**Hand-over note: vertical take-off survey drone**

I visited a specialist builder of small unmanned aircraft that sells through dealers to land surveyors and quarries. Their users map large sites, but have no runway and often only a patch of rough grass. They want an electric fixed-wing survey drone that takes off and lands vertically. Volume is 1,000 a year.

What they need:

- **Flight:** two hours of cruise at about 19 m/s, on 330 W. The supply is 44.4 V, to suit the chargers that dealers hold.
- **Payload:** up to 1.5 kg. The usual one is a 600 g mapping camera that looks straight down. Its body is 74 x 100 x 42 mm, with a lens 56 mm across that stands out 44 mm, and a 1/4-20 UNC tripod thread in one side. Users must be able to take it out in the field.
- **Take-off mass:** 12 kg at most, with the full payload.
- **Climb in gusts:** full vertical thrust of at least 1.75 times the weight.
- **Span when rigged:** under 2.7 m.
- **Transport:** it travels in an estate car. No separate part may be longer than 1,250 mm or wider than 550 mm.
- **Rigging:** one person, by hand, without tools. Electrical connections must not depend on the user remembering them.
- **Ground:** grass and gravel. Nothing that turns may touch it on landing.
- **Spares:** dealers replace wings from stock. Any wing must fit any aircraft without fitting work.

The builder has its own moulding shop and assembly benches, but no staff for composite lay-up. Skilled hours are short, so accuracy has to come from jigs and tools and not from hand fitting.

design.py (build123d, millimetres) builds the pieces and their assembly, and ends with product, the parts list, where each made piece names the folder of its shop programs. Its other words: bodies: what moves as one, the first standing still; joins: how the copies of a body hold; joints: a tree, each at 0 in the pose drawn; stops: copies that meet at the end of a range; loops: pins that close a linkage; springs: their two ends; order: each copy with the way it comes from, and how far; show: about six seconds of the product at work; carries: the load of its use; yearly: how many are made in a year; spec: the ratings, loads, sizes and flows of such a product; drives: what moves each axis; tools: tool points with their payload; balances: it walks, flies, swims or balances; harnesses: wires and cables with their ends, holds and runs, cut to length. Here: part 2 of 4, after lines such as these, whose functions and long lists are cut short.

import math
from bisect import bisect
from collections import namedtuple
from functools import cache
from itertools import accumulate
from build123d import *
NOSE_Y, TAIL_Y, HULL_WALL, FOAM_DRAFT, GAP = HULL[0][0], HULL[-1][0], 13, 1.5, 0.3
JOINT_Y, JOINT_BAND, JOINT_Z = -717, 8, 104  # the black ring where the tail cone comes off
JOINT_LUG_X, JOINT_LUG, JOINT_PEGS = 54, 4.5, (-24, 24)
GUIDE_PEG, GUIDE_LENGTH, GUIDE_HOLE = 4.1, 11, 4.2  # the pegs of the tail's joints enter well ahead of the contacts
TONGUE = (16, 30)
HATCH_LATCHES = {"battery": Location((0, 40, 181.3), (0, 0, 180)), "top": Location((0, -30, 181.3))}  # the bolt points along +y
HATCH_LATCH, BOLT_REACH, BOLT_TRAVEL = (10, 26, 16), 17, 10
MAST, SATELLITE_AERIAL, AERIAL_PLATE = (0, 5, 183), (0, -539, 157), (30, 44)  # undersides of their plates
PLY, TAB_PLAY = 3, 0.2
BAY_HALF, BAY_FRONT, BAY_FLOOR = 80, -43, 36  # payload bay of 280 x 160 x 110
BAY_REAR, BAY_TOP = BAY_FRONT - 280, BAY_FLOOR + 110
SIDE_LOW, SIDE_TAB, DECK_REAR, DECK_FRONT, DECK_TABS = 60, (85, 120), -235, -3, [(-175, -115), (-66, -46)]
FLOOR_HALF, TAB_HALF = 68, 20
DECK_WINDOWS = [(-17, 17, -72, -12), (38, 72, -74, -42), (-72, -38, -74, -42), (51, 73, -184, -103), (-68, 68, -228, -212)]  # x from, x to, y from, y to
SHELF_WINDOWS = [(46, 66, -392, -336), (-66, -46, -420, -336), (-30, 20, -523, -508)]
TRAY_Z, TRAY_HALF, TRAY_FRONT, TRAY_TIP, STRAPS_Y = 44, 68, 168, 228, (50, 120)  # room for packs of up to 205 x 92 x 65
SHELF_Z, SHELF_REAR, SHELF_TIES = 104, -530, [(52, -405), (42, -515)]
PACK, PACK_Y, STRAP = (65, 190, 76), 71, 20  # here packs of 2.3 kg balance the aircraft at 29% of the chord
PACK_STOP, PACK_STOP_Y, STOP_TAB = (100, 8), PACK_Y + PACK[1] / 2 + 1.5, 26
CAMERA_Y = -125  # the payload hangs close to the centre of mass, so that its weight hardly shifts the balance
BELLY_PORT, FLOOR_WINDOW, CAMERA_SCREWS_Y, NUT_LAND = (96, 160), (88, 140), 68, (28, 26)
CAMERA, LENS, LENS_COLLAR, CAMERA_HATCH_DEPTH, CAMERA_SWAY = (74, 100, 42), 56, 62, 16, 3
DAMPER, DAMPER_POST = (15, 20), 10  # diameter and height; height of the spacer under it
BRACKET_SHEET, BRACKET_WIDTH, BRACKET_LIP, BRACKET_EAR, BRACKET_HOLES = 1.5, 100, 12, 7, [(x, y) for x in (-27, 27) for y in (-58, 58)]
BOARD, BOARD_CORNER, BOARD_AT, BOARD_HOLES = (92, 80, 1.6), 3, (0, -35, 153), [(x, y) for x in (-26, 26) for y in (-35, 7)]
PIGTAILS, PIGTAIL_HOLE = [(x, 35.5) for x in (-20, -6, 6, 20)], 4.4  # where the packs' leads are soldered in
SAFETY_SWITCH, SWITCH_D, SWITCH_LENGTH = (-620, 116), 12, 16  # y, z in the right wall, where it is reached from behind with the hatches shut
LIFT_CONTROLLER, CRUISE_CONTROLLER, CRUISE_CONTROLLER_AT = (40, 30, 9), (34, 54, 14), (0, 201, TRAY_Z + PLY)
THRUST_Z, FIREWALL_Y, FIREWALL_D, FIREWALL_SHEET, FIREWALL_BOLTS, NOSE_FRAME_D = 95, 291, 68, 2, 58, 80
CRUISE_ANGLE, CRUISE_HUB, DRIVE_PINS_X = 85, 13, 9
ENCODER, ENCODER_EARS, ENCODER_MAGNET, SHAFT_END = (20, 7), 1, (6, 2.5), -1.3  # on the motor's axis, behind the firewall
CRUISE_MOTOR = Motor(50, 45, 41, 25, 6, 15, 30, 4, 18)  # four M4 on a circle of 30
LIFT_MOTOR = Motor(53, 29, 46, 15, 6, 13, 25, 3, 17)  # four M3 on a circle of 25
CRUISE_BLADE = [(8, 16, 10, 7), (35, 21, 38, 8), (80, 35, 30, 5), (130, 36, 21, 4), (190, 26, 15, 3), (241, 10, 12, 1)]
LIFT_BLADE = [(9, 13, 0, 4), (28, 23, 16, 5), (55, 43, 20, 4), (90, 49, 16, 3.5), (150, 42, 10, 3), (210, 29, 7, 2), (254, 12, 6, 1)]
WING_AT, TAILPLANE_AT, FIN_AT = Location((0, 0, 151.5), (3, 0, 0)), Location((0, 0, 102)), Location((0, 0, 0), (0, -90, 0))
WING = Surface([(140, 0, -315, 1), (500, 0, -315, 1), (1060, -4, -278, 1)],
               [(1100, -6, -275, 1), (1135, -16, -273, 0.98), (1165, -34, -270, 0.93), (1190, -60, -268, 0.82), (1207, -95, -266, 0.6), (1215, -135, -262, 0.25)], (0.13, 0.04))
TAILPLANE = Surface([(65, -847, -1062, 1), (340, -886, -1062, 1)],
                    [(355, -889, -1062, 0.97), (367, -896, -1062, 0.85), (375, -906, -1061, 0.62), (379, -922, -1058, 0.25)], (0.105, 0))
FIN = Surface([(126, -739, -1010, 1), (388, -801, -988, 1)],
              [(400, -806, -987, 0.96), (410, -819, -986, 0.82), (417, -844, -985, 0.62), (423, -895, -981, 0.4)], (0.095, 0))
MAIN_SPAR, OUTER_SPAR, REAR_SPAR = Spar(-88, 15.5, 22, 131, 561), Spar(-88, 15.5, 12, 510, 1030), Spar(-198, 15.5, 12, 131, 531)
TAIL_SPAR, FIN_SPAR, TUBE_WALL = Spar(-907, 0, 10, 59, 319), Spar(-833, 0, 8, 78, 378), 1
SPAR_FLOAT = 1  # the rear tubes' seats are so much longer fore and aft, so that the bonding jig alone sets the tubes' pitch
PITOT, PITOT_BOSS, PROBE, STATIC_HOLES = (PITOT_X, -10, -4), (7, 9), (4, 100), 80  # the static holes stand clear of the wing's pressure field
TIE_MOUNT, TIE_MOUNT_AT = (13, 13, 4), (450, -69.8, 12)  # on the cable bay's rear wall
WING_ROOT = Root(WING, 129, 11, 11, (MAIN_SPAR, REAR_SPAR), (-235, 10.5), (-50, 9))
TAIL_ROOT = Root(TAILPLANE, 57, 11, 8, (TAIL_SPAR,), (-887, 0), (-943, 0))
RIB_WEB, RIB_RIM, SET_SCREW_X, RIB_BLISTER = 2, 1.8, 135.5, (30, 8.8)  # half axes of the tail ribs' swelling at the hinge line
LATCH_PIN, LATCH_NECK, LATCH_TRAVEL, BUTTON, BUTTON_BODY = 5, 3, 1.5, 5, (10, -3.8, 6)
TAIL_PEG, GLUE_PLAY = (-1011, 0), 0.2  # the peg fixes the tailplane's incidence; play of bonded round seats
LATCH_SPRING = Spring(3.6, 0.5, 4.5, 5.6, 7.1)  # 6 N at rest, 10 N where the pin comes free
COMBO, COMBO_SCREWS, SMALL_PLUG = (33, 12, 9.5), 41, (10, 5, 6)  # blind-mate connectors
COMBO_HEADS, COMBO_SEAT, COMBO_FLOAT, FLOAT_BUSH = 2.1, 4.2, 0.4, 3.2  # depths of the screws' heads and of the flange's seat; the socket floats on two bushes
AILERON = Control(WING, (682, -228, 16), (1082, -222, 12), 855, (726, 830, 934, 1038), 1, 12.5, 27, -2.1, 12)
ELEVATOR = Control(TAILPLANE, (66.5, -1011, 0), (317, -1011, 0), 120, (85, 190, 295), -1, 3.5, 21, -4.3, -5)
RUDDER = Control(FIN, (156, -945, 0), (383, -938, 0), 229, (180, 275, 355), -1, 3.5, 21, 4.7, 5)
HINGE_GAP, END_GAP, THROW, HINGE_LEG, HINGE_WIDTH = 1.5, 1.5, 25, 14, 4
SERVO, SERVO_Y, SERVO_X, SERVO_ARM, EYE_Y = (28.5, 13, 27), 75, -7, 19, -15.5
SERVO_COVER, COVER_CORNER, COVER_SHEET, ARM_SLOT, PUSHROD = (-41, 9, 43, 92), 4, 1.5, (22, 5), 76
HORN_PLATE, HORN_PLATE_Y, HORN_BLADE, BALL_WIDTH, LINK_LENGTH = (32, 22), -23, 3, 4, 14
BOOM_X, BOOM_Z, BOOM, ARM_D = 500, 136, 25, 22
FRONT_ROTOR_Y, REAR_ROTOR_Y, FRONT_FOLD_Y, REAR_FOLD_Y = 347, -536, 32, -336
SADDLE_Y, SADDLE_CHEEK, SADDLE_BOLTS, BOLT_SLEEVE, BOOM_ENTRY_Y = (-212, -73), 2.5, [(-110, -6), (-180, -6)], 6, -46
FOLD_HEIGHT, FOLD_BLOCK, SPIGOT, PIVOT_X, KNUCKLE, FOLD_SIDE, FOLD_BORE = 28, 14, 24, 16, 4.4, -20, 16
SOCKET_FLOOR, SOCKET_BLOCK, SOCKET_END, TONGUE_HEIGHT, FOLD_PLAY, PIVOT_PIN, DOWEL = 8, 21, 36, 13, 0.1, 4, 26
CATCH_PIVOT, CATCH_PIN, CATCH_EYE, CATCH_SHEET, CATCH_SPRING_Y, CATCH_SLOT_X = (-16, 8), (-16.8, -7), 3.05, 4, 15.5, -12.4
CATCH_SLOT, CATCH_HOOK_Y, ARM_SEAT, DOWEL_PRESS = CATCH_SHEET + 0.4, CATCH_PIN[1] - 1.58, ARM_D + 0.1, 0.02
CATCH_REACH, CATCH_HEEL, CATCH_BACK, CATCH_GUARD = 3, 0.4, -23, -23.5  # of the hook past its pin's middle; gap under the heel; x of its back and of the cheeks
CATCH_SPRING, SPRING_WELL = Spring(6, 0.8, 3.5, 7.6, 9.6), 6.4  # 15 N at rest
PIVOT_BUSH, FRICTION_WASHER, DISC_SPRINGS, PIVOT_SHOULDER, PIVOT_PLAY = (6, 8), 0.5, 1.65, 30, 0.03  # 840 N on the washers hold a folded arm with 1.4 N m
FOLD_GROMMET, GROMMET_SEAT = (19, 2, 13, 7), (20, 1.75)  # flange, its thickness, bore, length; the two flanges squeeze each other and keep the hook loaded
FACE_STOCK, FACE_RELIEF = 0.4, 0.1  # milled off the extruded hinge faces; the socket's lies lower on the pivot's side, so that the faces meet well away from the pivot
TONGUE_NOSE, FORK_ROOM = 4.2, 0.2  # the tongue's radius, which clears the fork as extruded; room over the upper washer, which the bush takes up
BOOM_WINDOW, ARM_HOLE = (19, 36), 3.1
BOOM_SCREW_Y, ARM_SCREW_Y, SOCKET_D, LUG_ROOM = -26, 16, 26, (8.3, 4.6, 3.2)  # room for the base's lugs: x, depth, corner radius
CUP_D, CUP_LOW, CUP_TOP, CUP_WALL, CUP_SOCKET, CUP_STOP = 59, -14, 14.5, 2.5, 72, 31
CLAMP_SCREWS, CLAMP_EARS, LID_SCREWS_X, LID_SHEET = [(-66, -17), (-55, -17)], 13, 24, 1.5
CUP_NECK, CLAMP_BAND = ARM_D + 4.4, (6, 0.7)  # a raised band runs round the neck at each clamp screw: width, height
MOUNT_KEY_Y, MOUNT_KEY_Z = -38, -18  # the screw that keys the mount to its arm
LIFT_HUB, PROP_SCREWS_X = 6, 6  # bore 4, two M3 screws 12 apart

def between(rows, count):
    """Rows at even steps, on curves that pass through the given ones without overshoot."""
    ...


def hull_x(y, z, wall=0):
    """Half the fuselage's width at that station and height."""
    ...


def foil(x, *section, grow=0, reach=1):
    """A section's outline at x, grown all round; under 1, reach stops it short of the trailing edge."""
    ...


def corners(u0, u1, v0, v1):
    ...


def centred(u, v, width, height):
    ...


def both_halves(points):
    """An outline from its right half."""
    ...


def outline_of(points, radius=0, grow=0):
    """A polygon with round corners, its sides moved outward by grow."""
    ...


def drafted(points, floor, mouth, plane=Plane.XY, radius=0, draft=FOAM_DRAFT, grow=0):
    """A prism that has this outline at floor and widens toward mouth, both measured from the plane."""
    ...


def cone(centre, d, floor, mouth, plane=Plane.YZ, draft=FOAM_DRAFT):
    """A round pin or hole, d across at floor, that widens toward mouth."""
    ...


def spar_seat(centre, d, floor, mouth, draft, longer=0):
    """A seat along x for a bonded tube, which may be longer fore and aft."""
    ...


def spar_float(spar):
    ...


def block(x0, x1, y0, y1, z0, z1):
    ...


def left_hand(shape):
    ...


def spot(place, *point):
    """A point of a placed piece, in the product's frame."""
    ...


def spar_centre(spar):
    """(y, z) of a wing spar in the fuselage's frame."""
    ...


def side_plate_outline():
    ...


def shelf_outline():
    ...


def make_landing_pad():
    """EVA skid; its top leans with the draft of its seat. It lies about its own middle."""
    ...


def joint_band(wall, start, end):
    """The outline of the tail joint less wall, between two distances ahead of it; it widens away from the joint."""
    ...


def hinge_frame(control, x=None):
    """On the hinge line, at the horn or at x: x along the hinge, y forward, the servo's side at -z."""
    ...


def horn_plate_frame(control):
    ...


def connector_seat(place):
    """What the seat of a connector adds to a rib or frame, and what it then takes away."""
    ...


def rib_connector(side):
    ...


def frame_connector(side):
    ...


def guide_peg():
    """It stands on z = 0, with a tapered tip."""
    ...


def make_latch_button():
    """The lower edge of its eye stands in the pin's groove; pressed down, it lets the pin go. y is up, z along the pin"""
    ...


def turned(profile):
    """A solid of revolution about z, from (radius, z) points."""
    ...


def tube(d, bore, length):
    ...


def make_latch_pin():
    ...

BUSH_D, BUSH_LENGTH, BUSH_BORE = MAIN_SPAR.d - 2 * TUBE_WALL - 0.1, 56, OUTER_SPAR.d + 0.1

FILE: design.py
def make_spar_bush():
    """Bonded between the main spar and the outer spar"""
    with BuildPart() as bush:
        with BuildSketch():
            Circle(BUSH_D / 2)
        extrude(amount=BUSH_LENGTH)
        chamfer(bush.edges().group_by(Axis.Z)[-1], 1)
        Hole(BUSH_BORE / 2)
    return bush.part


def tail_frame(side):
    """Side 1 closes the fuselage and has the inserts."""
    face = Plane.XZ.offset(-JOINT_Y)
    at = lambda depth: -side * depth
    with BuildPart() as frame:
        add(joint_band(0, 0, side * JOINT_BAND))
        add(drafted(centred(0, JOINT_Z, 2 * (JOINT_LUG_X + JOINT_LUG), 2 * JOINT_LUG), 0, at(JOINT_BAND), face, JOINT_LUG - 0.5, draft=1))
        add(joint_band(RIB_RIM, side * RIB_WEB, side * (JOINT_BAND + 1)), mode=Mode.SUBTRACT)
        for x in (-JOINT_LUG_X, JOINT_LUG_X):
            add(cone((x, JOINT_Z), 4 if side > 0 else 3.4, at(-1), at(JOINT_BAND + 1), face, 0), mode=Mode.SUBTRACT)
        solids, hollows = connector_seat(frame_connector(side))
        add(solids)
        add(hollows, mode=Mode.SUBTRACT)
        for z in JOINT_PEGS:
            if side > 0:
                add(cone((0, JOINT_Z + z), GUIDE_HOLE, at(-1), at(RIB_WEB + 1), face, 0), mode=Mode.SUBTRACT)
            else:
                add(Plane((0, JOINT_Y, JOINT_Z + z), z_dir=(0, 1, 0)) * guide_peg())
    return frame.part


def make_fuselage_frame():
    return tail_frame(1)


def make_cone_frame():
    return tail_frame(-1)


@cache
def make_saddle_right():
    """Half of the saddle that hangs a boom from both spars; its origin is on the boom's axis"""
    cheek = BOOM / 2
    sleeves = [(spar_centre(spar)[0], spar_centre(spar)[1] - BOOM_Z, spar.d, spar_float(spar)) for spar in WING_ROOT.spars]
    with BuildPart() as saddle:
        with BuildSketch(Plane.YZ.offset(cheek)):
            add(outline_of(corners(*SADDLE_Y, 1 - cheek, cheek + 2.5), 2))
            with Locations(*SADDLE_BOLTS):
                Circle(1.7, mode=Mode.SUBTRACT)
        extrude(amount=SADDLE_CHEEK)
        add(drafted(corners(SADDLE_Y[0] + 3, SADDLE_Y[1] - 3, cheek + 0.15, cheek + 1.8), 0, cheek + 1, Plane.YZ, draft=0.6))
        for y, z, d, longer in sleeves:
            add(spar_seat((y, z), d + 3.6, 0, cheek + SADDLE_CHEEK, 1, longer))
            add(drafted(corners(y - 0.4 * d, y + 0.4 * d, cheek + 1, z), 0, cheek + SADDLE_CHEEK, Plane.YZ, draft=0.6))
            add(spar_seat((y, z), d + GLUE_PLAY / 2, cheek + SADDLE_CHEEK, -1, 1, longer), mode=Mode.SUBTRACT)
    return saddle.part


def make_saddle_left():
    return left_hand(make_saddle_right())


def horn(control):
    """Plate and blade in one, in the hinge's frame."""
    width, length = HORN_PLATE
    front, rear = (spot(horn_plate_frame(control), 0, y, 0)[1:] for y in (10, -7))
    with BuildPart() as piece:
        with BuildSketch(Plane.YZ):
            with Locations((HORN_PLATE_Y, control.plate)):
                Rectangle(length, 1.6, rotation=control.tilt)
        extrude(amount=width / 2, both=True, taper=0.6)
        with BuildSketch(Plane.YZ):
            add(outline_of([front, rear, (EYE_Y - 2.5, -control.eye - 1), (EYE_Y + 2.5, -control.eye)]))
            with Locations((EYE_Y, -control.eye)):
                Circle(3)
                Circle(1.05, mode=Mode.SUBTRACT)
        extrude(amount=HORN_BLADE / 2, both=True)
    return piece.part


def make_aileron_horn():
    return horn(AILERON)


def make_elevator_horn():
    return horn(ELEVATOR)


def make_rudder_horn():
    return horn(RUDDER)


def make_servo_cover():
    with BuildPart() as cover:
        with BuildSketch():
            add(outline_of(corners(*SERVO_COVER), COVER_CORNER))
            with Locations((0, SERVO_Y)):
                SlotCenterToCenter(*ARM_SLOT, rotation=90, mode=Mode.SUBTRACT)
        extrude(amount=COVER_SHEET / 2, both=True)
    return cover.part


def make_pushrod():
    with BuildPart() as rod:  # M2 at both ends
        Cylinder(1, PUSHROD)
    return rod.part


def cup_room():
    return cone((0, 0), CUP_D - 2 * CUP_WALL - 1.8, CUP_TOP - 3, CUP_LOW - 1, Plane.XY, 1)


def arm_bore():
    """The cored hole for the arm in the motor mount, and the cables' way on into the cup."""
    return cone((0, 0), ARM_D - 2, CUP_STOP, CUP_SOCKET + 40, Plane.XZ, 1).fuse(cone((0, 0), ARM_D - 4, 20, CUP_STOP + 1, Plane.XZ, 1))


def motor_mount_moulding():
    """A cup for the speed controller, with the motor on its top and a slit socket that clamps the arm. A screw from below
    enters a hole in the arm and keeps the motor upright. Its origin is on the arm's axis."""
    r, neck, (width, height), ((first_y, screw_z), (last_y, _)) = CUP_D / 2, CUP_NECK / 2, CLAMP_BAND, CLAMP_SCREWS
    band = turned([(neck - height, -width / 2 - height), (neck + height, height - width / 2), (neck + height, width / 2 - height), (neck - height, width / 2 + height)])
    with BuildPart() as mount:
        add(turned([(r - 0.5, CUP_LOW), (r, -1), (r, 1), (r - 0.5, CUP_TOP)]))
        fillet(mount.edges().group_by(Axis.Z)[-1], 1)
        add(cone((0, 0), CUP_NECK, 20, CUP_SOCKET, Plane.XZ, 0))
        add([Plane.XZ.offset(-y) * band for y, _ in CLAMP_SCREWS])
        add(drafted(corners(-CLAMP_EARS / 2, CLAMP_EARS / 2, first_y - 5.5, last_y + 5.5), screw_z - 4.5, -10.8, draft=0.6))
        add(cone((0, MOUNT_KEY_Y), 7, MOUNT_KEY_Z, -11.5, Plane.XY, 1))
        add(cone((0, MOUNT_KEY_Y), 2, -11.5, MOUNT_KEY_Z, Plane.XY, 1), mode=Mode.SUBTRACT)
        add(cup_room(), mode=Mode.SUBTRACT)
        add(arm_bore(), mode=Mode.SUBTRACT)
        add(drafted(corners(-0.75, 0.75, -CUP_SOCKET - 1, MOUNT_KEY_Y - 5), -9, screw_z - 6, draft=0.6), mode=Mode.SUBTRACT)
        for x in (-LID_SCREWS_X, LID_SCREWS_X):
            add(drafted(centred(x * 1.03, 0, 6, 4.6), CUP_LOW, CUP_TOP - 2, radius=1, draft=0.6))
            add(cone((x, 0), 1.7, CUP_LOW + 6.5, CUP_LOW - 1, Plane.XY, 0), mode=Mode.SUBTRACT)
        with BuildSketch(Plane.XY.offset(CUP_TOP)):
            Circle(5.5)
            with PolarLocations(LIFT_MOTOR.bolts / 2, 4, 45):
                Circle(1.7)
            with PolarLocations(LIFT_MOTOR.lead - 0.5, 4):  # the motor's leads, and cooling air
                SlotOverall(13, 6, rotation=90)
        extrude(amount=-3, mode=Mode.SUBTRACT)
    return mount.part


def make_motor_mount():
    with BuildPart() as mount:
        add(motor_mount_moulding())
        seat = turned([(1, (1 - ARM_D / 2) * math.tan(math.radians(31))), (ARM_D / 2, 0), (ARM_SEAT / 2, 0.5), (ARM_SEAT / 2, CUP_SOCKET)])  # reamed; it ends in the drill's point
        add(Plane.XZ.offset(CUP_STOP) * seat, mode=Mode.SUBTRACT)
        add([cone(at, 3.4, -CLAMP_EARS, CLAMP_EARS, draft=0) for at in CLAMP_SCREWS], mode=Mode.SUBTRACT)
        add(cone((0, MOUNT_KEY_Y), 3, MOUNT_KEY_Z, 0, Plane.XY, 0), mode=Mode.SUBTRACT)  # tapped M3
    return mount.part


def camera_hatch_room(wall):
    return drafted(centred(0, 0, *BELLY_PORT), -wall, -18, radius=7 - wall, grow=-0.5 - wall)


def make_camera_hatch():
    """The belly cover, which carries the camera and comes out with it; its top lies under the floor"""
    with BuildPart() as tray:
        add(drafted(centred(0, 0, *BELLY_PORT), 0, -CAMERA_HATCH_DEPTH, radius=7, grow=-0.5))
        add(camera_hatch_room(2), mode=Mode.SUBTRACT)
        Hole(LENS / 2 + CAMERA_SWAY)
        with Locations(*BRACKET_HOLES, (0, -CAMERA_SCREWS_Y), (0, CAMERA_SCREWS_Y)):
            Hole(1.7)
    return tray.part


# ================================================================ folding hinge: y runs out along the arm, the pivot is at +x
SPIGOT_SIDE, FORK = BOOM - 2 * TUBE_WALL - GLUE_PLAY, TONGUE_HEIGHT + 2 * FRICTION_WASHER + FOLD_PLAY / 2


def fold_base_section(stock=0):
    """The extrusion that the base is sawn from, with stock on the spigot, and so much on the hinge face."""
    edge, half = PIVOT_X + KNUCKLE, BOOM / 2 - 0.5
    with BuildSketch() as section:
        add(outline_of([(half, -FOLD_BLOCK - SPIGOT), (half, -FOLD_BLOCK), (14, -FOLD_BLOCK), (edge, -6), (edge, 0), (PIVOT_X, stock), (FOLD_SIDE, stock),
                        (FOLD_SIDE, -11), (FOLD_SIDE + 3, -FOLD_BLOCK), (-half, -FOLD_BLOCK), (-half, -FOLD_BLOCK - SPIGOT)]))
        with Locations((PIVOT_X, 0)):
            Circle(KNUCKLE)
    return section.sketch


def fold_socket_section(stock=0):
    """The extrusion that the socket is sawn from, with so much stock on the hinge face."""
    edge, half = PIVOT_X + TONGUE_NOSE, FOLD_HEIGHT / 2
    with BuildSketch() as section:
        add(outline_of([(FOLD_SIDE, -stock), (PIVOT_X, -stock), (edge, 0), (edge, 9), (half, 17), (half, SOCKET_END), (-half, SOCKET_END), (-half, SOCKET_BLOCK),
                        (CATCH_GUARD, SOCKET_BLOCK), (CATCH_GUARD, 11), (FOLD_SIDE, 6)]))
        with Locations((PIVOT_X, 0)):
            Circle(TONGUE_NOSE)
    return section.sketch


def catch_slot():
    return block(CATCH_GUARD - 1, CATCH_SLOT_X, -FOLD_BLOCK - 1, SOCKET_END + 1, -CATCH_SLOT / 2, CATCH_SLOT / 2)


def cable_bore(side):
    """With the seat of a grommet at the hinge face, where the cables bend when the arm is folded."""
    d, depth = GROMMET_SEAT
    return Rot(-90 * side, 0, 0) * turned([(d / 2, 0), (d / 2, depth), (FOLD_BORE / 2, depth), (FOLD_BORE / 2, 50)])


def make_fold_base():
    with BuildPart() as base:
        extrude(fold_base_section(), amount=FOLD_HEIGHT / 2, both=True)
        with BuildSketch(Plane.XZ.offset(FOLD_BLOCK)):  # spigot for the boom, a square tube of 25 x 1
            Rectangle(40, 40)
            RectangleRounded(SPIGOT_SIDE, SPIGOT_SIDE, 2, mode=Mode.SUBTRACT)
        extrude(amount=SPIGOT, mode=Mode.SUBTRACT)
        add(cable_bore(-1), mode=Mode.SUBTRACT)
        chamfer(base.faces().sort_by(Axis.Y)[0].edges(), 0.5)
        add(block(PIVOT_X - KNUCKLE - FOLD_PLAY, 25, -FOLD_BLOCK - 1, 10, -FORK / 2, FORK / 2 + FORK_ROOM), mode=Mode.SUBTRACT)
        add(catch_slot(), mode=Mode.SUBTRACT)
        with Locations((PIVOT_X, 0)):
            Hole(PIVOT_PIN / 2)
        add(cone((PIVOT_X, 0), PIVOT_BUSH[0], 0, FOLD_HEIGHT, Plane.XY, 0), mode=Mode.SUBTRACT)  # the bush slides here, and presses on the tongue
        with Locations(CATCH_PIN):
            Hole((3 - DOWEL_PRESS) / 2)
        with Locations((0, BOOM_SCREW_Y)):
            Hole(1.5)  # tapped M3
    return base.part


def make_fold_socket():
    x, depth, corner = LUG_ROOM
    with BuildPart() as socket:
        extrude(fold_socket_section(), amount=FOLD_HEIGHT / 2, both=True)
        add(block(0, PIVOT_X - TONGUE_NOSE, -1, FACE_RELIEF, -FOLD_HEIGHT, FOLD_HEIGHT), mode=Mode.SUBTRACT)
        with BuildSketch(Plane.XZ.offset(-SOCKET_END)):
            Rectangle(50, 40)
            Circle(SOCKET_D / 2, mode=Mode.SUBTRACT)
        extrude(amount=SOCKET_END - SOCKET_BLOCK, mode=Mode.SUBTRACT)
        add(cone((0, 0), ARM_SEAT, -SOCKET_FLOOR, -SOCKET_END - 1, Plane.XZ, 0), mode=Mode.SUBTRACT)  # seat of the arm, a tube of 22 x 1
        chamfer(socket.faces().sort_by(Axis.Y)[-1].inner_wires()[0].edges(), 0.5)
        add(cable_bore(1), mode=Mode.SUBTRACT)
        with BuildSketch(Plane.XZ.offset(-depth)):
            with Locations((x + 10, TONGUE_HEIGHT / 2 + 10), (x + 10, -TONGUE_HEIGHT / 2 - 10)):
                RectangleRounded(20, 20, corner)
        extrude(amount=12, mode=Mode.SUBTRACT)
        add(catch_slot(), mode=Mode.SUBTRACT)
        with Locations((PIVOT_X, 0)):
            Hole(PIVOT_PIN / 2)
        add(cone((CATCH_SPRING_Y, 0), SPRING_WELL, CATCH_SLOT_X, CATCH_GUARD, draft=0), mode=Mode.SUBTRACT)
        with Locations(CATCH_PIVOT):
            Hole((3 - DOWEL_PRESS) / 2)
        with Locations((0, ARM_SCREW_Y)):
            Hole(1.5)  # tapped M3
    return socket.part


def make_fold_catch(stock=0):
    """Hook with a lead-in, heel, eye, seat of the spring, and the tail that a thumb presses, sunk behind the socket's cheeks. Full thrust pulls the hook
    with 640 N, 3 degrees past centre, so that the load shuts it. With the arm folded the heel rests on the slot's floor. stock is left on the hook's face for grinding."""
    hook, tip, throat = CATCH_HOOK_Y, CATCH_PIN[0] + CATCH_REACH, CATCH_PIN[0] - 1.55
    heel, seat, near = CATCH_SLOT_X - CATCH_HEEL, CATCH_SLOT_X - CATCH_SPRING.fitted, CATCH_SPRING_Y - 4.2
    with BuildPart() as catch:
        with BuildSketch():
            add(outline_of([(tip, hook + stock), (throat, hook + stock), (throat, -3), (heel, 0), (heel, 3), (-13.2, 5), (-13.2, 10), (-14.5, near), (seat, near), (seat, 20),
                            (-18.8, 23), (-18.8, 29), (-22, 29), (CATCH_BACK, 20), (CATCH_BACK, hook - 1.5), (-20, hook - 5.5), (tip, hook - 1.4)], 0.6))
        extrude(amount=CATCH_SHEET / 2, both=True)
        with Locations(CATCH_PIVOT):
            Hole(CATCH_EYE / 2)
    return catch.part


# ================================================================ flat pieces, all
def make_side_plate():
    """x, y of this sketch are the aircraft's y, z."""
    with BuildPart() as plate:
        with BuildSketch():
            add(outline_of(side_plate_outline()))
            for spar in WING_ROOT.spars:
                y, z = spar_centre(spar)
                with Locations((y, z - 15)):
                    SlotCenterToCenter(30, spar.d + 6.4, rotation=90)
                with Locations((y, z)):
                    if spar is REAR_SPAR:
                        SlotCenterToCenter(SPAR_FLOAT, spar.d + GLUE_PLAY, mode=Mode.SUBTRACT)
                    else:
                        Circle((spar.d + GLUE_PLAY) / 2, mode=Mode.SUBTRACT)
            for y in (BAY_FRONT, BAY_REAR - PLY):
                add(outline_of(corners(y, y + PLY, *SIDE_TAB), grow=TAB_PLAY / 2), mode=Mode.SUBTRACT)
            for tab in DECK_TABS:
                add(outline_of(corners(*tab, BAY_TOP + TAB_PLAY / 2, BAY_TOP + PLY), grow=TAB_PLAY / 2), mode=Mode.SUBTRACT)
            with Locations(((BAY_FRONT + BAY_REAR) / 2, 97)), GridLocations(66, 0, 4, 1):
                RectangleRounded(52, 48, 12, mode=Mode.SUBTRACT)
        extrude(amount=PLY)
    return plate.part


def make_bulkhead():
    half = [(TAB_HALF, BAY_FLOOR - PLY), (TAB_HALF, BAY_FLOOR), (FLOOR_HALF, BAY_FLOOR), (BAY_HALF, 50), (BAY_HALF, SIDE_TAB[0]), (BAY_HALF + PLY, SIDE_TAB[0]),
            (BAY_HALF + PLY, SIDE_TAB[1]), (BAY_HALF, SIDE_TAB[1]), (BAY_HALF, 132), (FLOOR_HALF - 2, BAY_TOP)]
    with BuildPart() as plate:
        with BuildSketch():
            add(outline_of(both_halves(half)))
            with Locations((0, TRAY_Z + PLY / 2), (0, SHELF_Z + PLY / 2)):
                Rectangle(2 * TAB_HALF + TAB_PLAY, PLY + TAB_PLAY, mode=Mode.SUBTRACT)
            with Locations((-48, 93), (48, 93)):
                RectangleRounded(42, 72, 8, mode=Mode.SUBTRACT)
            with Locations((0, 76)):
                RectangleRounded(32, 36, 8, mode=Mode.SUBTRACT)
            with Locations((0, 128)):
                RectangleRounded(40, 20, 4, mode=Mode.SUBTRACT)
        extrude(amount=PLY)
    return plate.part


def make_floor():
    with BuildPart() as plate:
        with BuildSketch():
            add(outline_of(corners(-FLOOR_HALF, FLOOR_HALF, BAY_REAR - PLY, BAY_FRONT + PLY)))
            for y in (BAY_FRONT, BAY_REAR - PLY):
                add(outline_of(corners(-TAB_HALF, TAB_HALF, y, y + PLY), grow=TAB_PLAY / 2), mode=Mode.SUBTRACT)
            with Locations((0, CAMERA_Y)):
                RectangleRounded(*FLOOR_WINDOW, 5, mode=Mode.SUBTRACT)
                with Locations((0, -CAMERA_SCREWS_Y), (0, CAMERA_SCREWS_Y)):
                    RectangleRounded(*NUT_LAND, 5)
                    Circle(2, mode=Mode.SUBTRACT)
            with Locations((0, BAY_REAR + 42)):
                RectangleRounded(104, 54, 12, mode=Mode.SUBTRACT)
        extrude(amount=PLY)
    return plate.part


def make_deck():
    half = [(BAY_HALF, DECK_REAR)]
    for rear, front in DECK_TABS:
        half += [(BAY_HALF, rear), (BAY_HALF + PLY, rear), (BAY_HALF + PLY, front), (BAY_HALF, front)]
    with BuildPart() as plate:
        with BuildSketch():
            add(outline_of(both_halves(half + [(BAY_HALF, BAY_FRONT + 10), (60, BAY_FRONT + 10), (52, DECK_FRONT)])))
            with Locations(BOARD_AT[:2]), Locations(*BOARD_HOLES):
                Circle(2, mode=Mode.SUBTRACT)
            for window in DECK_WINDOWS:
                add(outline_of(corners(*window), 6), mode=Mode.SUBTRACT)
            with Locations((-6, -145)):
                RectangleRounded(44, 70, 10, mode=Mode.SUBTRACT)
            with Locations(*[(0, spar_centre(spar)[0]) for spar in WING_ROOT.spars]):
                SlotOverall(110, 14, mode=Mode.SUBTRACT)
        extrude(amount=PLY)
    return plate.part


def make_battery_tray():
    half = [(TAB_HALF, BAY_FRONT), (TAB_HALF, BAY_FRONT + PLY), (TRAY_HALF, BAY_FRONT + PLY), (TRAY_HALF, TRAY_FRONT), (25, TRAY_FRONT), (25, TRAY_TIP)]
    with BuildPart() as plate:
        with BuildSketch():
            add(outline_of(both_halves(half)))
            with Locations(*[(x, y) for x in (-TRAY_HALF, TRAY_HALF) for y in STRAPS_Y]):
                Rectangle(2 * (TRAY_HALF - PACK[0]), STRAP + 2, mode=Mode.SUBTRACT)
            with Locations((0, PACK_Y)), GridLocations(70, 64, 2, 3):
                RectangleRounded(40, 40, 10, mode=Mode.SUBTRACT)
            with Locations((0, PACK_STOP_Y + PLY / 2)):
                Rectangle(STOP_TAB + TAB_PLAY, PLY + TAB_PLAY, mode=Mode.SUBTRACT)
        extrude(amount=PLY)
    return plate.part


def make_pack_stop():
    """Tenoned into the tray, between the packs and the cruise controller."""
    width, height = PACK_STOP
    with BuildPart() as plate:
        with BuildSketch():
            add(outline_of(both_halves([(STOP_TAB / 2, -PLY), (STOP_TAB / 2, 0), (width / 2, 0), (width / 2, height)])))
        extrude(amount=PLY)
    return plate.part


def make_avionics_shelf():
    with BuildPart() as plate:
        with BuildSketch():
            add(outline_of(shelf_outline()[::-1]))
            with Locations((-3, -422)):
                RectangleRounded(36, 50, 10, mode=Mode.SUBTRACT)
            for window in SHELF_WINDOWS:
                add(outline_of(corners(*window), 6), mode=Mode.SUBTRACT)
            with Locations(*SHELF_TIES), GridLocations(9, 0, 2, 1):
                Rectangle(3, 6, mode=Mode.SUBTRACT)
        extrude(amount=PLY)
    return plate.part


def make_aerial_plate():
    with BuildPart() as plate:
        with BuildSketch():
            Rectangle(*AERIAL_PLATE)
            Circle(3.25, mode=Mode.SUBTRACT)  # SMA bulkhead socket
        extrude(amount=PLY)
    return plate.part


def make_hatch_tongue():
    with BuildPart() as plate:
        with BuildSketch():
            RectangleRounded(*TONGUE, 4)
        extrude(amount=PLY)
    return plate.part


def make_nose_frame():
    with BuildPart() as ring:
        with BuildSketch():
            Circle(NOSE_FRAME_D / 2)
            Circle(24, mode=Mode.SUBTRACT)
            with PolarLocations(FIREWALL_BOLTS / 2, 4, 45):
                Circle(1.7, mode=Mode.SUBTRACT)
        extrude(amount=PLY)
    return ring.part


def make_firewall():
    with BuildPart() as plate:
        with BuildSketch():
            Circle(FIREWALL_D / 2)
            Circle(6, mode=Mode.SUBTRACT)
            with PolarLocations(CRUISE_MOTOR.bolts / 2, 4, 45):
                Circle(2.25, mode=Mode.SUBTRACT)
            with PolarLocations(CRUISE_MOTOR.lead, 4):  # cooling air, and the motor's leads
                Circle(6.5, mode=Mode.SUBTRACT)
            with PolarLocations(FIREWALL_BOLTS / 2, 4, 45):
                Circle(1.7, mode=Mode.SUBTRACT)
        extrude(amount=FIREWALL_SHEET)
    return plate.part


def make_mount_lid():
    """Closes the motor mount from below, and cools the speed controller."""
    with BuildPart() as lid:
        with BuildSketch():
            Circle(CUP_D / 2 - 0.5)
            with Locations((-LID_SCREWS_X, 0), (LID_SCREWS_X, 0)):
                Circle(1.2, mode=Mode.SUBTRACT)
            with Locations((0, -20), (0, 20)):
                SlotOverall(20, 4, mode=Mode.SUBTRACT)
        extrude(amount=LID_SHEET)
    return lid.part


BRACKET_WALLS, TRIPOD_Z = {1: CAMERA[0] / 2, -1: CAMERA[0] / 2 + 0.5}, BRACKET_SHEET + CAMERA[2] / 2  # right and left, from the middle


def bracket_foot():
    """The camera lies face down on it, with the lens collar in its hole; its four ears stand on the dampers."""
    (x, y), half = BRACKET_HOLES[-1], BRACKET_WIDTH / 2
    with BuildSketch() as foot:
        add(outline_of(corners(BRACKET_SHEET - BRACKET_WALLS[-1], BRACKET_WALLS[1] - BRACKET_SHEET, -half, half)))
        with Locations((-x, 0), (x, 0)):
            SlotCenterToCenter(2 * y, 2 * BRACKET_EAR, rotation=90)
        Circle(LENS_COLLAR / 2 + GAP, mode=Mode.SUBTRACT)
        with Locations(*BRACKET_HOLES):
            Circle(1.7, mode=Mode.SUBTRACT)
    return foot.sketch


def bracket_upright(side):
    """x of this sketch is the height. The right one takes the camera's screw; the left one is a stiffening lip."""
    low, half = 2 * BRACKET_SHEET, BRACKET_WIDTH / 2
    peak = [(TRIPOD_Z + 9, -14), (TRIPOD_Z + 9, 14)] if side > 0 else []
    with BuildSketch() as upright:
        add(outline_of([(low, -half), (BRACKET_LIP, -half), *peak, (BRACKET_LIP, half), (low, half)]))
        fillet(upright.vertices().group_by(Axis.X)[-1], 4)
        if side > 0:
            with Locations((TRIPOD_Z, 0)):
                Circle(3.4, mode=Mode.SUBTRACT)  # tripod screw, 1/4-20 UNC
    return upright.sketch


def make_camera_bracket():
    t = BRACKET_SHEET
    with BuildPart() as bracket:
        extrude(bracket_foot(), amount=t)
        for side, wall in BRACKET_WALLS.items():
            with BuildSketch(Plane.XZ):
                with Locations((side * (wall - t), 2 * t)):
                    Circle(2 * t)
                    Circle(t, mode=Mode.SUBTRACT)
                    Rectangle(2 * t, 2 * t, align=(Align.MIN if side > 0 else Align.MAX, Align.MAX), mode=Mode.INTERSECT)
            extrude(amount=BRACKET_WIDTH / 2, both=True)
            extrude(Plane((side * (wall + t / 2), 0, 0), (0, 0, 1), (-1, 0, 0)) * bracket_upright(side), amount=t / 2, both=True)
    return bracket.part


def make_distribution_board():
    with BuildPart() as board:
        with BuildSketch():
            RectangleRounded(*BOARD[:2], BOARD_CORNER)
            with Locations(*BOARD_HOLES):
                Circle(1.6, mode=Mode.SUBTRACT)
            with Locations(*PIGTAILS):
                Circle(PIGTAIL_HOLE / 2, mode=Mode.SUBTRACT)
        extrude(amount=BOARD[2])
    return board.part


# ================================================================ bought units
def make_carbon_tube(d, length):
    return tube(d, d - 2 * TUBE_WALL, length)


def make_joiner(spar, length):
    with BuildPart() as joiner:
        add(make_carbon_tube(spar.d - 2 * TUBE_WALL - 0.1, length))
        chamfer(joiner.edges().filter_by(GeomType.CIRCLE).group_by(SortBy.RADIUS)[-1], 0.6)
    return joiner.part


def make_arm(length):
    """Lies in the fold's frame. Both ends are drilled in one jig, so that the motor stands square to the boom."""
    with BuildPart() as arm:
        with BuildSketch(Plane.XZ.offset(-SOCKET_FLOOR)):
            Circle(ARM_D / 2)
            Circle(ARM_D / 2 - TUBE_WALL, mode=Mode.SUBTRACT)
        extrude(amount=-length)
        with Locations((0, ARM_SCREW_Y), (0, SOCKET_FLOOR + length + CUP_STOP + MOUNT_KEY_Y)):
            Hole(ARM_HOLE / 2)
    return arm.part


def make_boom():
    with BuildPart() as boom:
        with BuildSketch(Plane.XZ.offset(FOLD_BLOCK - FRONT_FOLD_Y)):
            RectangleRounded(BOOM, BOOM, 2)
            RectangleRounded(BOOM - 2 * TUBE_WALL, BOOM - 2 * TUBE_WALL, 1, mode=Mode.SUBTRACT)
        extrude(amount=FRONT_FOLD_Y - REAR_FOLD_Y - 2 * FOLD_BLOCK)
        with Locations((0, FRONT_FOLD_Y + BOOM_SCREW_Y), (0, REAR_FOLD_Y - BOOM_SCREW_Y)):
            Hole(1.7)
        add([cone(at, BOLT_SLEEVE + 0.1, -BOOM, BOOM, draft=0) for at in SADDLE_BOLTS], mode=Mode.SUBTRACT)
        with BuildSketch():  # the cables come in from the wing
            with Locations((0, BOOM_ENTRY_Y)):
                RectangleRounded(*BOOM_WINDOW, 6)
        extrude(amount=BOOM, mode=Mode.SUBTRACT)
    return boom.part


def make_boom_grommet():
    """Covers the edge of the boom's window; z = 0 is the middle of the wall."""
    width, length = BOOM_WINDOW
    with BuildPart() as grommet:
        with BuildSketch():
            RectangleRounded(width, length, 6)
        extrude(amount=TUBE_WALL / 2, both=True)
        with BuildSketch(Plane.XY.offset(TUBE_WALL / 2), Plane.XY.offset(-TUBE_WALL / 2 - 1)):
            RectangleRounded(width + 2, length + 2, 7)
        extrude(amount=1)
        with BuildSketch():
            RectangleRounded(width - 2, length - 2, 5)
        extrude(amount=2, both=True, mode=Mode.SUBTRACT)
    return grommet.part


def make_fold_grommet():
    """Its flange's face is z = 0."""
    flange, thick, bore, length = FOLD_GROMMET
    with BuildPart() as grommet:
        add(turned([(flange / 2, 0), (flange / 2, thick), (FOLD_BORE / 2, thick), (FOLD_BORE / 2, length)]))
        Hole(bore / 2)
        fillet(grommet.edges().filter_by(GeomType.CIRCLE).group_by(SortBy.RADIUS)[0], 1)
    return grommet.part


def make_fold_pivot():
    with BuildPart() as screw:
        add(make_screw(PIVOT_PIN - PIVOT_PLAY, PIVOT_SHOULDER, 7, 3, 2.5))
        add(cone((0, 0), 3, -PIVOT_SHOULDER - 7, -PIVOT_SHOULDER, Plane.XY, 0))
    return screw.part


def make_motor_base(m):
    with BuildPart() as base:
        add(turned([(m.bell / 2 - 2, 0), (m.bell / 2 - 0.5, 4), (m.bolts / 2 + 3.5, 4), (m.bolts / 2 + 3.5, m.screw + 2), (m.bearing / 2 + 2, m.screw + 2), (m.bearing / 2 + 2, m.height - 6.5)]))
        with PolarLocations(m.lead + 1, 3, 90, 270):
            Hole(4)
        with PolarLocations(m.bolts / 2, 4, 45):
            Hole(m.screw / 2)
        Hole(m.bearing / 2 - 1)
        add([cone((0, 0), m.bearing, z, z + 5, Plane.XY, 0) for z in bearing_seats(m)], mode=Mode.SUBTRACT)
    return base.part


def bearing_seats(m):
    return 0, m.height - 11.5

def make_motor_stator(m):
    """Twelve wound teeth."""
    with BuildPart() as stator:
        middle = Plane.XY.offset(m.height - 6.5 - m.stack / 2)
        with BuildSketch(middle):
            Circle(m.stator / 2)
            Circle(m.bearing / 2 + 2, mode=Mode.SUBTRACT)
            with PolarLocations(m.stator / 2, 12, 15):
                Rectangle(m.stator - 25, 1.2, mode=Mode.SUBTRACT)
        extrude(amount=m.stack / 2, both=True)
        with BuildSketch(middle):
            with PolarLocations(m.stator / 4 + 5.5, 12):
                Rectangle(m.stator / 2 - 14, 5)
        extrude(amount=m.stack / 2 + 2, both=True)
    return stator.part


def make_motor_bell(m):
    """Bell with fourteen magnets, shaft and retaining collar; the propeller's seat has two M3 holes, or an M8 adapter and two drive pins."""
    r, top, stud = m.bell / 2, m.height, (2, 5) if m is LIFT_MOTOR else (4, 26)
    shaft = m.shaft / 2 - 0.02
    with BuildPart() as bell:
        add(turned([(4, SHAFT_END), (4, -0.1), (shaft, -0.1), (shaft, top - 6.4), (4, top - 6.4), (4, top - 6), (10, top - 6), (10, top - 3.5), (r - 1.2, top - 3.5),
                    (r - 1.2, 4.6), (r, 4.6), (r, top - 3), (r - 2, top - 1.5), (12, top - 1.5), (12, top), (stud[0], top), (stud[0], top + stud[1])]))
        with Locations((0, 0, top - 6.5 - m.stack / 2)), PolarLocations(m.stator / 2 + 1.8, 14):
            Box(3, 7, m.stack)
        with BuildSketch(Plane.XY.offset(top)):
            with PolarLocations(r / 2 + 4.5, 6):
                RectangleRounded(r - 17, 11, 2)
        extrude(amount=-4, mode=Mode.SUBTRACT)
        if m is LIFT_MOTOR:
            with Locations((-PROP_SCREWS_X, 0, top), (PROP_SCREWS_X, 0, top)):
                Hole(1.5, 5.2)
        else:
            add([cone((x, 0), 3, top - 1, top + 4, Plane.XY, 0) for x in (-DRIVE_PINS_X, DRIVE_PINS_X)])
    return bell.part


def make_encoder():
    """Reads the magnet on the shaft's end. Its four ears lie under the motor's screws."""
    with BuildPart() as encoder:
        with BuildSketch():
            with PolarLocations(0, 2, 45, 180):
                SlotCenterToCenter(CRUISE_MOTOR.bolts, 8)
            with PolarLocations(CRUISE_MOTOR.bolts / 2, 4, 45):
                Circle(2.1, mode=Mode.SUBTRACT)
        extrude(amount=ENCODER_EARS)
        add(cone((0, 0), ENCODER[0], 0, ENCODER[1], Plane.XY, 0))
        add(cone((0, 0), ENCODER_MAGNET[0] + 4, 0, 3, Plane.XY, 0), mode=Mode.SUBTRACT)
    return encoder.part


def make_propeller(rows, hub, bore, clockwise=False):
    """Two blades along x, pulling toward +z; the hub stands on z = 0."""
    sections = [Location((0, 0, hub / 2), (angle, 0, 0)) * foil(r, 0.42 * chord, -0.58 * chord, thick / chord, 0.03, 0.5) for r, chord, angle, thick in between(rows, 14)]
    blade = Solid.make_loft(sections)
    with BuildPart() as propeller:
        Cylinder(13, hub, align=(Align.CENTER, Align.CENTER, Align.MIN))
        with PolarLocations(0, 2):
            add(blade.mirror(Plane.XZ) if clockwise else blade)
        Hole(bore / 2 + 0.02)
        with GridLocations(2 * (PROP_SCREWS_X if rows is LIFT_BLADE else DRIVE_PINS_X), 0, 2, 1):
            Hole(1.6)
    return propeller.part


def make_propeller_plate():
    with BuildPart() as plate:
        add(tube(22, 4, 2))
        with Locations((-PROP_SCREWS_X, 0), (PROP_SCREWS_X, 0)):
            Hole(1.6)
    return plate.part


def make_spinner_nut():
    with BuildPart() as nut:
        with BuildSketch(Plane.XZ):
            with BuildLine():
                Polyline((2, 32.4), (0, 32.4), (0, 14), (4, 14), (4, 0), (12, 0))
                RadiusArc((12, 0), (2, 32.4), -58)
            make_face()
        revolve(axis=Axis.Z)
        add(cone((0, 21), 3, -12, 12, draft=0), mode=Mode.SUBTRACT)  # for a tommy bar
    return nut.part


def make_servo_case():
    """Its shaft is the x axis; the arm swings in x = 0."""
    length, width, height = SERVO
    with BuildPart() as case:
        add(block(SERVO_X - height, SERVO_X, 7 - length, 7, -width / 2, width / 2))
        fillet(case.edges().filter_by(Axis.X), 1)
        with BuildSketch(Plane.YZ.offset(SERVO_X - 7)):
            with Locations((7 - length / 2, 0)):
                RectangleRounded(length + 12, width - 1, 1)
                with GridLocations(length + 6, 0, 2, 1):
                    Circle(1.1, mode=Mode.SUBTRACT)
        extrude(amount=2)
        add(cone((0, 0), 11.5, SERVO_X, SERVO_X + 3.5, draft=0))
        add(cone((0, 0), 5.06, SERVO_X - 3, SERVO_X + 4, draft=0), mode=Mode.SUBTRACT)
    return case.part


def make_servo_arm():
    with BuildPart() as arm:
        with BuildSketch(Plane.YZ):
            Circle(4)
            with Locations((0, -SERVO_ARM / 2)):
                SlotCenterToCenter(SERVO_ARM, 5.4, rotation=90)
            with Locations((0, -SERVO_ARM)):
                Circle(1.05, mode=Mode.SUBTRACT)
        extrude(amount=HORN_BLADE / 2, both=True)
        add([cone((0, 0), 7, SERVO_X + 3.6, 0, draft=0), cone((0, 0), 5, SERVO_X - 2.9, 2.8, draft=0)])
    return arm.part


def make_link_ball():
    with BuildPart() as ball:
        Sphere(2.5)
        Box(6, 6, BALL_WIDTH, mode=Mode.INTERSECT)
        Hole(1.03)
    return ball.part


def make_ball_link():
    """The ball's bore is z; the shank, tapped M2, points along +x."""
    with BuildPart() as link:
        Cylinder(3.6, 2.6)
        add(cone((0, 0), 3.5, 3, LINK_LENGTH, draft=0))
        Sphere(2.54, mode=Mode.SUBTRACT)
        add(cone((0, 0), 2, 5, LINK_LENGTH, draft=0), mode=Mode.SUBTRACT)
    return link.part


def make_hinge_fork():
    r = HINGE_WIDTH / 2
    with BuildPart() as fork:
        add([block(-r, r, 0, HINGE_LEG, -r, r), cone((0, 0), 2 * r - 0.4, -r + 0.1, r - 0.1, draft=0)])
        add(block(-0.8, 0.8, -3, r + 0.6, -3, 3), mode=Mode.SUBTRACT)
        add(cone((0, 0), 1.2, -1, 1, draft=0))
    return fork.part


def make_hinge_eye():
    r = HINGE_WIDTH / 2
    with BuildPart() as eye:
        add([block(-r, r, -HINGE_LEG, -r - 0.4, -r, r), block(-0.7, 0.7, -3, 0, -1.5, 1.5), cone((0, 0), 2 * r - 0.4, -0.7, 0.7, draft=0)])
        add(cone((0, 0), 1.28, -1, 1, draft=0), mode=Mode.SUBTRACT)
    return eye.part


# x, y, diameter, length: the long, tapered power pins draw the floating socket into line before the signal pins meet it
COMBO_PINS = {**{name: (5.5 * k - 13.5, 0, 3, 5) for k, name in enumerate("ABCD")}, **{str(k + 1): (8.5 + 2.5 * (k // 4), 2.5 * (k % 4 - 1.5), 0.9, 3) for k in range(12)}}
SMALL_PINS = {str(k + 1): (2.5 * (k - 1), 0, 0.9, 4) for k in range(3)}


def make_connector(size, pins, male):
    """Half of a blind-mate pair: the mating face is z = 0, the body lies behind it."""
    with BuildPart() as half:
        Box(*size, align=(Align.CENTER, Align.CENTER, Align.MAX))
        if size is COMBO:
            with BuildSketch(Plane.XY.offset(-COMBO_SEAT)):
                SlotCenterToCenter(COMBO_SCREWS, 6.6)
                with GridLocations(COMBO_SCREWS, 0, 2, 1):
                    Circle(1.2 if male else FLOAT_BUSH / 2 + COMBO_FLOAT, mode=Mode.SUBTRACT)
            extrude(amount=COMBO_SEAT - COMBO_HEADS if male else 1.5)
        for x, y, d, length in pins.values():
            if male:
                add(Pos(x, y) * turned([(d / 2, -1), (d / 2, length - d / 2), (d / 4, length)]))
            else:
                add(Pos(x, y) * turned([(d / 2 + 0.03, -length - 0.5), (d / 2 + 0.03, -0.5), (d / 2 + 0.5, 0)]), mode=Mode.SUBTRACT)
    return half.part


def make_float_bush():
    height = COMBO_SEAT - COMBO_HEADS
    with BuildPart() as bush:
        add(turned([(FLOAT_BUSH / 2, 0), (FLOAT_BUSH / 2, height - 0.5), (3, height - 0.5), (3, height)]))
        Hole(1.15)
    return bush.part


def make_latch_case():
    width, length, height = HATCH_LATCH
    with BuildPart() as case:
        add(block(-width / 2, width / 2, -length, 0, -3.3, height - 3.3))
        add(cone((0, 0), 3.1, -1, length - 2, Plane.XZ, 0), mode=Mode.SUBTRACT)
        add(block(-1.3, 1.3, -13 - BOLT_TRAVEL, -9, 0, height), mode=Mode.SUBTRACT)
    return case.part


def make_latch_bolt():
    with BuildPart() as bolt:
        add([cone((0, 0), 3, -BOLT_REACH, 13, Plane.XZ, 0), block(-1.2, 1.2, -13, -9, 0, 24)])
        fillet(bolt.edges().group_by(Axis.Z)[-1].filter_by(Axis.X), 1.5)
    return bolt.part


def make_box(size, radius=2):
    """A unit in a plain case, standing on z = 0."""
    with BuildPart() as unit:
        with BuildSketch():
            RectangleRounded(*size[:2], radius)
        extrude(amount=size[2])
    return unit.part


def make_lift_controller():
    with BuildPart() as unit:
        add(make_box(LIFT_CONTROLLER))
        add(block(-10, 10, 7, 15, 1, 19))  # capacitors, where the supply leads come in
    return unit.part


def make_cruise_controller():
    with BuildPart() as unit:
        add(make_box(CRUISE_CONTROLLER))
        with Locations((0, 8, CRUISE_CONTROLLER[2])), GridLocations(5, 0, 6, 1):
            Box(1.5, 32, 8)  # cooling fins
    return unit.part


def make_battery():
    with BuildPart() as pack:
        Box(*PACK, align=(Align.CENTER, Align.CENTER, Align.MIN))
        fillet(pack.edges(), 3)
    return pack.part


def make_strap():
    with BuildPart() as strap:
        with BuildSketch(Plane.XZ):
            with Locations((0, (PACK[2] + PLY) / 2)):
                RectangleRounded(2 * PACK[0] + 3, PACK[2] + PLY + 3, 1.5)
                Rectangle(2 * PACK[0], PACK[2] + PLY, mode=Mode.SUBTRACT)
        extrude(amount=STRAP / 2, both=True)
    return strap.part


def make_camera():
    with BuildPart() as camera:
        add(make_box(CAMERA, 6))
        fillet(camera.edges().group_by(Axis.Z)[0], 2)
        add(turned([(18, -41), (20, -44), (LENS / 2 - 2, -44), (LENS / 2, -40), (LENS / 2, -6), (LENS_COLLAR / 2, -6), (LENS_COLLAR / 2, 0)]))
        add(cone((0, CAMERA[2] / 2), 6.35, CAMERA[0] / 2 - 7, CAMERA[0], draft=0), mode=Mode.SUBTRACT)  # tripod socket, 1/4-20 UNC
    return camera.part


def make_damper():
    """A waisted silicone bobbin with an M3 nut moulded into each end."""
    r, height = DAMPER[0] / 2, DAMPER[1]
    with BuildPart() as damper:
        add(turned([(r, 0), (r, 3), (r - 2.5, 7), (r - 2.5, height - 7), (r, height - 3), (r, height)]))
        add([cone((0, 0), 3, z, z + 6, Plane.XY, 0) for z in (0, height - 6)], mode=Mode.SUBTRACT)
    return damper.part


def make_safety_switch():
    """Its lit button lies sunk in the bezel, whose face is z = 0."""
    with BuildPart() as unit:
        add(turned([(SWITCH_D / 2, -SWITCH_LENGTH), (SWITCH_D / 2, -0.5), (SWITCH_D / 2 - 0.5, 0)]))
        Hole(SWITCH_D / 2 - 1.2, 2)
        add(cone((0, 0), SWITCH_D - 3, -2, -0.3, Plane.XY, 0))
    return unit.part


def make_aerial_socket():
    """Angled SMA bulkhead socket, 1/4-36 UNS; its flange bears on z = 0, its lead leaves along +x."""
    with BuildPart() as socket:
        add(turned([(3.5, -10), (3.5, -2), (4.6, -2), (4.6, 0), (3.175, 0), (3.175, 10)]))
        add(cone((0, -7.5), 3.4, 0, 7, draft=0))
    return socket.part


def make_aerial(profile):
    with BuildPart() as aerial:
        add(turned(profile))
        add(cone((0, 0), 6.35, -1, 6, Plane.XY, 0), mode=Mode.SUBTRACT)  # SMA plug
    return aerial.part


def make_tie_mount():
    with BuildPart() as mount:
        add(make_box(TIE_MOUNT))
        add(block(-2, 2, -7, 7, 1, 2.8), mode=Mode.SUBTRACT)
        add([block(-2, 2, y, y + 5, 1, 5) for y in (-7, 2)], mode=Mode.SUBTRACT)
    return mount.part


def make_airspeed_sensor():
    """Its boss is tapped M5 for the probe. The middle port takes the total pressure, the one beside it the static pressure."""
    d, length = PITOT_BOSS
    with BuildPart() as sensor:
        add([block(-7, 7, -14, 0, -d / 2 - 0.2, 11), cone((0, 0), d, 1, -length, Plane.XZ, 0)])
        add(cone((0, 0), 5, 7 - length, -length, Plane.XZ, 0), mode=Mode.SUBTRACT)
        add([cone((0, z), port, 4, -length, Plane.XZ, 0) for z, port in ((0, 1.2), (1.3, 0.8))], mode=Mode.SUBTRACT)
    return sensor.part


def make_pitot_probe():
    """Two tubes, one in the other; it unscrews for transport. Its shoulder is z = 0."""
    r, length = PROBE[0] / 2, PROBE[1]
    with BuildPart() as probe:
        add(turned([(2.5, -7), (2.5, 0), (3.5, 0), (3.5, 5), (r, 8), (r, length - 2), (1, length)]))
        Hole(0.6)
        add(Pos(0, 0, -7) * tube(3, 2, STATIC_HOLES + 9), mode=Mode.SUBTRACT)
        add([Rot(0, 0, 90 * k) * cone((0, STATIC_HOLES), 0.8, 1.2, r + 1, draft=0) for k in range(4)], mode=Mode.SUBTRACT)
    return probe.part


def make_screw(d, length, head, height, key=0, domed=False):
    with BuildPart() as screw:
        crown = [(head / 2, height * 0.3), (head * 0.4, height * 0.75), (head / 4, height)] if domed else [(head / 2, height)]
        add(turned([(d / 2, -length), (d / 2, 0), (head / 2, 0), *crown] if height else [(d / 2, -length), (d / 2, 0)]))
        if key:
            with BuildSketch(Plane.XY.offset(height)):
                RegularPolygon(key / 2, 6, major_radius=False)
            extrude(amount=-0.6 * key, mode=Mode.SUBTRACT)
    return screw.part


def make_cap_screw(d, length):
    head, key = {2: (3.8, 1.5), 3: (5.5, 2.5), 4: (7, 3)}[d]
    return make_screw(d, length, head, d, key)


def make_thumb_screw(d, length, head, height):
    with BuildPart() as screw:
        add(make_screw(d, length, head, height))
        with PolarLocations(head / 2, 12):
            Hole(0.5)
    return screw.part


def make_nut(d, flats, height, collar=0):
    with BuildPart() as nut:
        with BuildSketch():
            RegularPolygon(flats / 2, 6, major_radius=False)
        extrude(amount=height)
        if collar:
            add(cone((0, 0), flats - 0.5, height, height + collar, Plane.XY, 0))
        Hole(d / 2)
    return nut.part


def make_tee_nut():
    with BuildPart() as nut:
        add(turned([(2, -2.8), (2, 0), (5, 0), (5, 1)]))
        Hole(1.5)
    return nut.part


def make_insert():
    with BuildPart() as insert:
        add(turned([(2, -4), (2, 0)]))
        Hole(1.5)
    return insert.part


def make_dowel(d):
    return turned([(0.4 * d, 0), (d / 2, 0.1 * d), (d / 2, DOWEL - 0.1 * d), (0.4 * d, DOWEL)])


# ================================================================ places. Right-hand copies come first, then their left-hand twins
def frame(origin, x_dir, z_dir):
    return Plane(origin, x_dir, z_dir).location


def twin(place, across="x"):
    """The place on the left of a piece that is symmetric across that axis of its own."""
    origin, x_dir, z_dir = (Vector(-v[0], v[1], v[2]) for v in (tuple(place.position), tuple(Plane(place).x_dir), tuple(Plane(place).z_dir)))
    return frame(origin, -x_dir if across == "x" else x_dir, -z_dir if across == "z" else z_dir)


def both(*places, across="x"):
    return [*places, *(twin(place, across) for place in places)]


def each(frames, *offsets):
    return [place * offset for place in frames for offset in offsets]


def circle_of(d, z, turned_over=False):
    return [Rot(0, 0, 45 + 90 * k) * Location((d / 2, 0, z), (180 * turned_over, 0, 0)) for k in range(4)]


OVER, ALONG_X = Rot(180, 0, 0), Plane.YZ.location
BODY = Pos(0, 0, CRUISE_BLADE[-1][0] - THRUST_Z)
WINGS, TAILPLANES, UPRIGHT = BODY * WING_AT, BODY * TAILPLANE_AT, BODY * FIN_AT
FRAMES = {WING.section: WINGS, TAILPLANE.section: TAILPLANES, FIN.section: UPRIGHT}


def spar_place(place, spar, x=None):
    return place * Pos(spar.start if x is None else x, spar.y, spar.z) * ALONG_X


def control_place(control, x=None):
    return FRAMES[control.surface.section] * hinge_frame(control, x)


def on_controls(offset, across="x"):
    """Right aileron, right elevator, left aileron, left elevator, rudder."""
    aileron, elevator, rudder = (control_place(c) * offset(c) for c in (AILERON, ELEVATOR, RUDDER))
    return both(aileron, elevator, across=across) + [rudder]


def pivot(control, end, x=(HORN_BLADE + BALL_WIDTH) / 2):
    """End 0 of a pushrod is at the horn, end 1 at the servo's arm."""
    return Vector(x, SERVO_Y, -control.drop - SERVO_ARM) if end else Vector(x, EYE_Y, -control.eye)


def on_pivots(x, turn=Location(), across="x"):
    """Both ends of each pushrod in turn; x of the place points along the rod."""
    ends = [on_controls(lambda c: frame(pivot(c, end, x), pivot(c, 1 - end) - pivot(c, end), (1, 0, 0)) * turn, across) for end in (0, 1)]
    return [place for pair in zip(*ends) for place in pair]


def servo_angle(control, throw):
    """How far the servo turns for that throw of its surface."""
    _, y, z = spot(Rot(throw, 0, 0), 0, EYE_Y, -control.eye)
    back, up, rod = SERVO_Y - y, z + control.drop, (pivot(control, 1) - pivot(control, 0)).length
    reach = math.hypot(back, up)
    return round(math.degrees(math.acos((reach ** 2 + SERVO_ARM ** 2 - rod ** 2) / (2 * reach * SERVO_ARM)) - math.atan2(back, -up)), 1)


def on_latches(x):
    """Right wing, right tailplane, left wing, left tailplane; z points inboard, from x outboard of the mating plane."""
    return both(*(FRAMES[r.surface.section] * frame((r.x + x, *r.latch), (0, -1, 0), (-1, 0, 0)) for r in (WING_ROOT, TAIL_ROOT)))


SIDES, CORNERS = ("right", "left"), ("front right", "rear right", "front left", "rear left")
PANELS = ("right wing", "right tailplane", "left wing", "left tailplane")
FLAPS = {"right aileron": AILERON, "right elevator": ELEVATOR, "left aileron": AILERON, "left elevator": ELEVATOR, "rudder": RUDDER}
ROTOR_ANGLES, ROTOR_TURNS = (129, 64, 55, 118), (1, -1, -1, 1)  # blades from +x; diagonal rotors turn alike, 1 is anticlockwise
FRONT_ARM, REAR_ARM = (abs(rotor - fold) - SOCKET_FLOOR - CUP_STOP for rotor, fold in ((FRONT_ROTOR_Y, FRONT_FOLD_Y), (REAR_ROTOR_Y, REAR_FOLD_Y)))
BUSH_X = MAIN_SPAR.end - BUSH_LENGTH
MAIN_JOINER, REAR_JOINER, TAIL_JOINER = 2 * BUSH_X - 2, 2 * REAR_SPAR.end + 4, 2 * TAIL_SPAR.end - 2

BOOMS = [BODY * Pos(x, 0, BOOM_Z) for x in (BOOM_X, -BOOM_X)]
FOLDS = both(BOOMS[0] * Pos(0, FRONT_FOLD_Y), BOOMS[0] * Pos(0, REAR_FOLD_Y) * OVER, across="z")
MOUNTS = each(BOOMS, Pos(0, FRONT_ROTOR_Y), Location((0, REAR_ROTOR_Y, 0), (0, 0, 180)))
MOTORS = each(MOUNTS, Pos(0, 0, CUP_TOP))
BELLS = [Location(place.position, (0, 0, angle)) for place, angle in zip(MOTORS, ROTOR_ANGLES)]
HUBS = each(BELLS, Pos(0, 0, LIFT_MOTOR.height))
NOSE = BODY * frame((0, FIREWALL_Y, THRUST_Z), (0, 0, -1), (0, 1, 0))
CRUISE_BELL = NOSE * Rot(0, 0, 90 - CRUISE_ANGLE)
SOCKETS = [*both(WINGS * rib_connector(-1), across="y"), BODY * frame_connector(1)]
SMALL_SOCKETS = both(TAILPLANES * Pos(TAIL_ROOT.x, *TAIL_ROOT.plug) * ALONG_X, across="y")
SERVOS = on_controls(lambda c: Pos(0, SERVO_Y, -c.drop), "z")
HINGES = both(*(control_place(c, x) for c in (AILERON, ELEVATOR) for x in c.hinges)) + [control_place(RUDDER, x) for x in RUDDER.hinges]
BUTTONS = on_latches(-RIB_WEB - 0.15)
LATCH_SPRINGS = each(BUTTONS, frame((0, BUTTON_BODY[1] - LATCH_SPRING.fitted, 2), (1, 0, 0), (0, 1, 0)))
CATCH_SPRINGS = each(FOLDS, frame((CATCH_SLOT_X, CATCH_SPRING_Y, 0), (0, 1, 0), (-1, 0, 0)))
PIVOTS, BUSH_Z = each(FOLDS, Pos(PIVOT_X, 0)), TONGUE_HEIGHT / 2 + FRICTION_WASHER
SWITCH, ENCODER_PLACE = BODY * Pos(hull_x(*SAFETY_SWITCH) + 1, *SAFETY_SWITCH) * ALONG_X, NOSE * Pos(0, 0, -FIREWALL_SHEET) * OVER
BELLY, BOARD_PLACE, HATCH_BOLTS = BODY * Pos(0, CAMERA_Y, BAY_FLOOR - PLY), BODY * Pos(BOARD_AT), each([BODY], *HATCH_LATCHES.values())
AERIALS = [BODY * Location(MAST, (0, 0, 180)), BODY * Location(SATELLITE_AERIAL, (0, 0, 90))]
JOINT_LUGS = [BODY * frame((x, JOINT_Y, JOINT_Z), (1, 0, 0), (0, -1, 0)) for x in (JOINT_LUG_X, -JOINT_LUG_X)]
TIE_MOUNTS = both(WINGS * Location(TIE_MOUNT_AT, (-90 - FOAM_DRAFT, 0, 0))) + each(MOUNTS, Location((0, -8.5, CUP_LOW + LIFT_CONTROLLER[2]), (0, 0, 90)))
SADDLE_FACE, EAR_FACE, WASHER = BOOM / 2 + SADDLE_CHEEK, CLAMP_EARS / 2 + 0.06, 0.5

if __name__ == "__main__":
    pad, side_plate, bulkhead, aerial_plate, tongue = make_landing_pad(), make_side_plate(), make_bulkhead(), make_aerial_plate(), make_hatch_tongue()
    button, latch_pin, bush, saddle_right, saddle_left = make_latch_button(), make_latch_pin(), make_spar_bush(), make_saddle_right(), make_saddle_left()
    fold_base, fold_socket, fold_catch, mount, lid = make_fold_base(), make_fold_socket(), make_fold_catch(), make_motor_mount(), make_mount_lid()
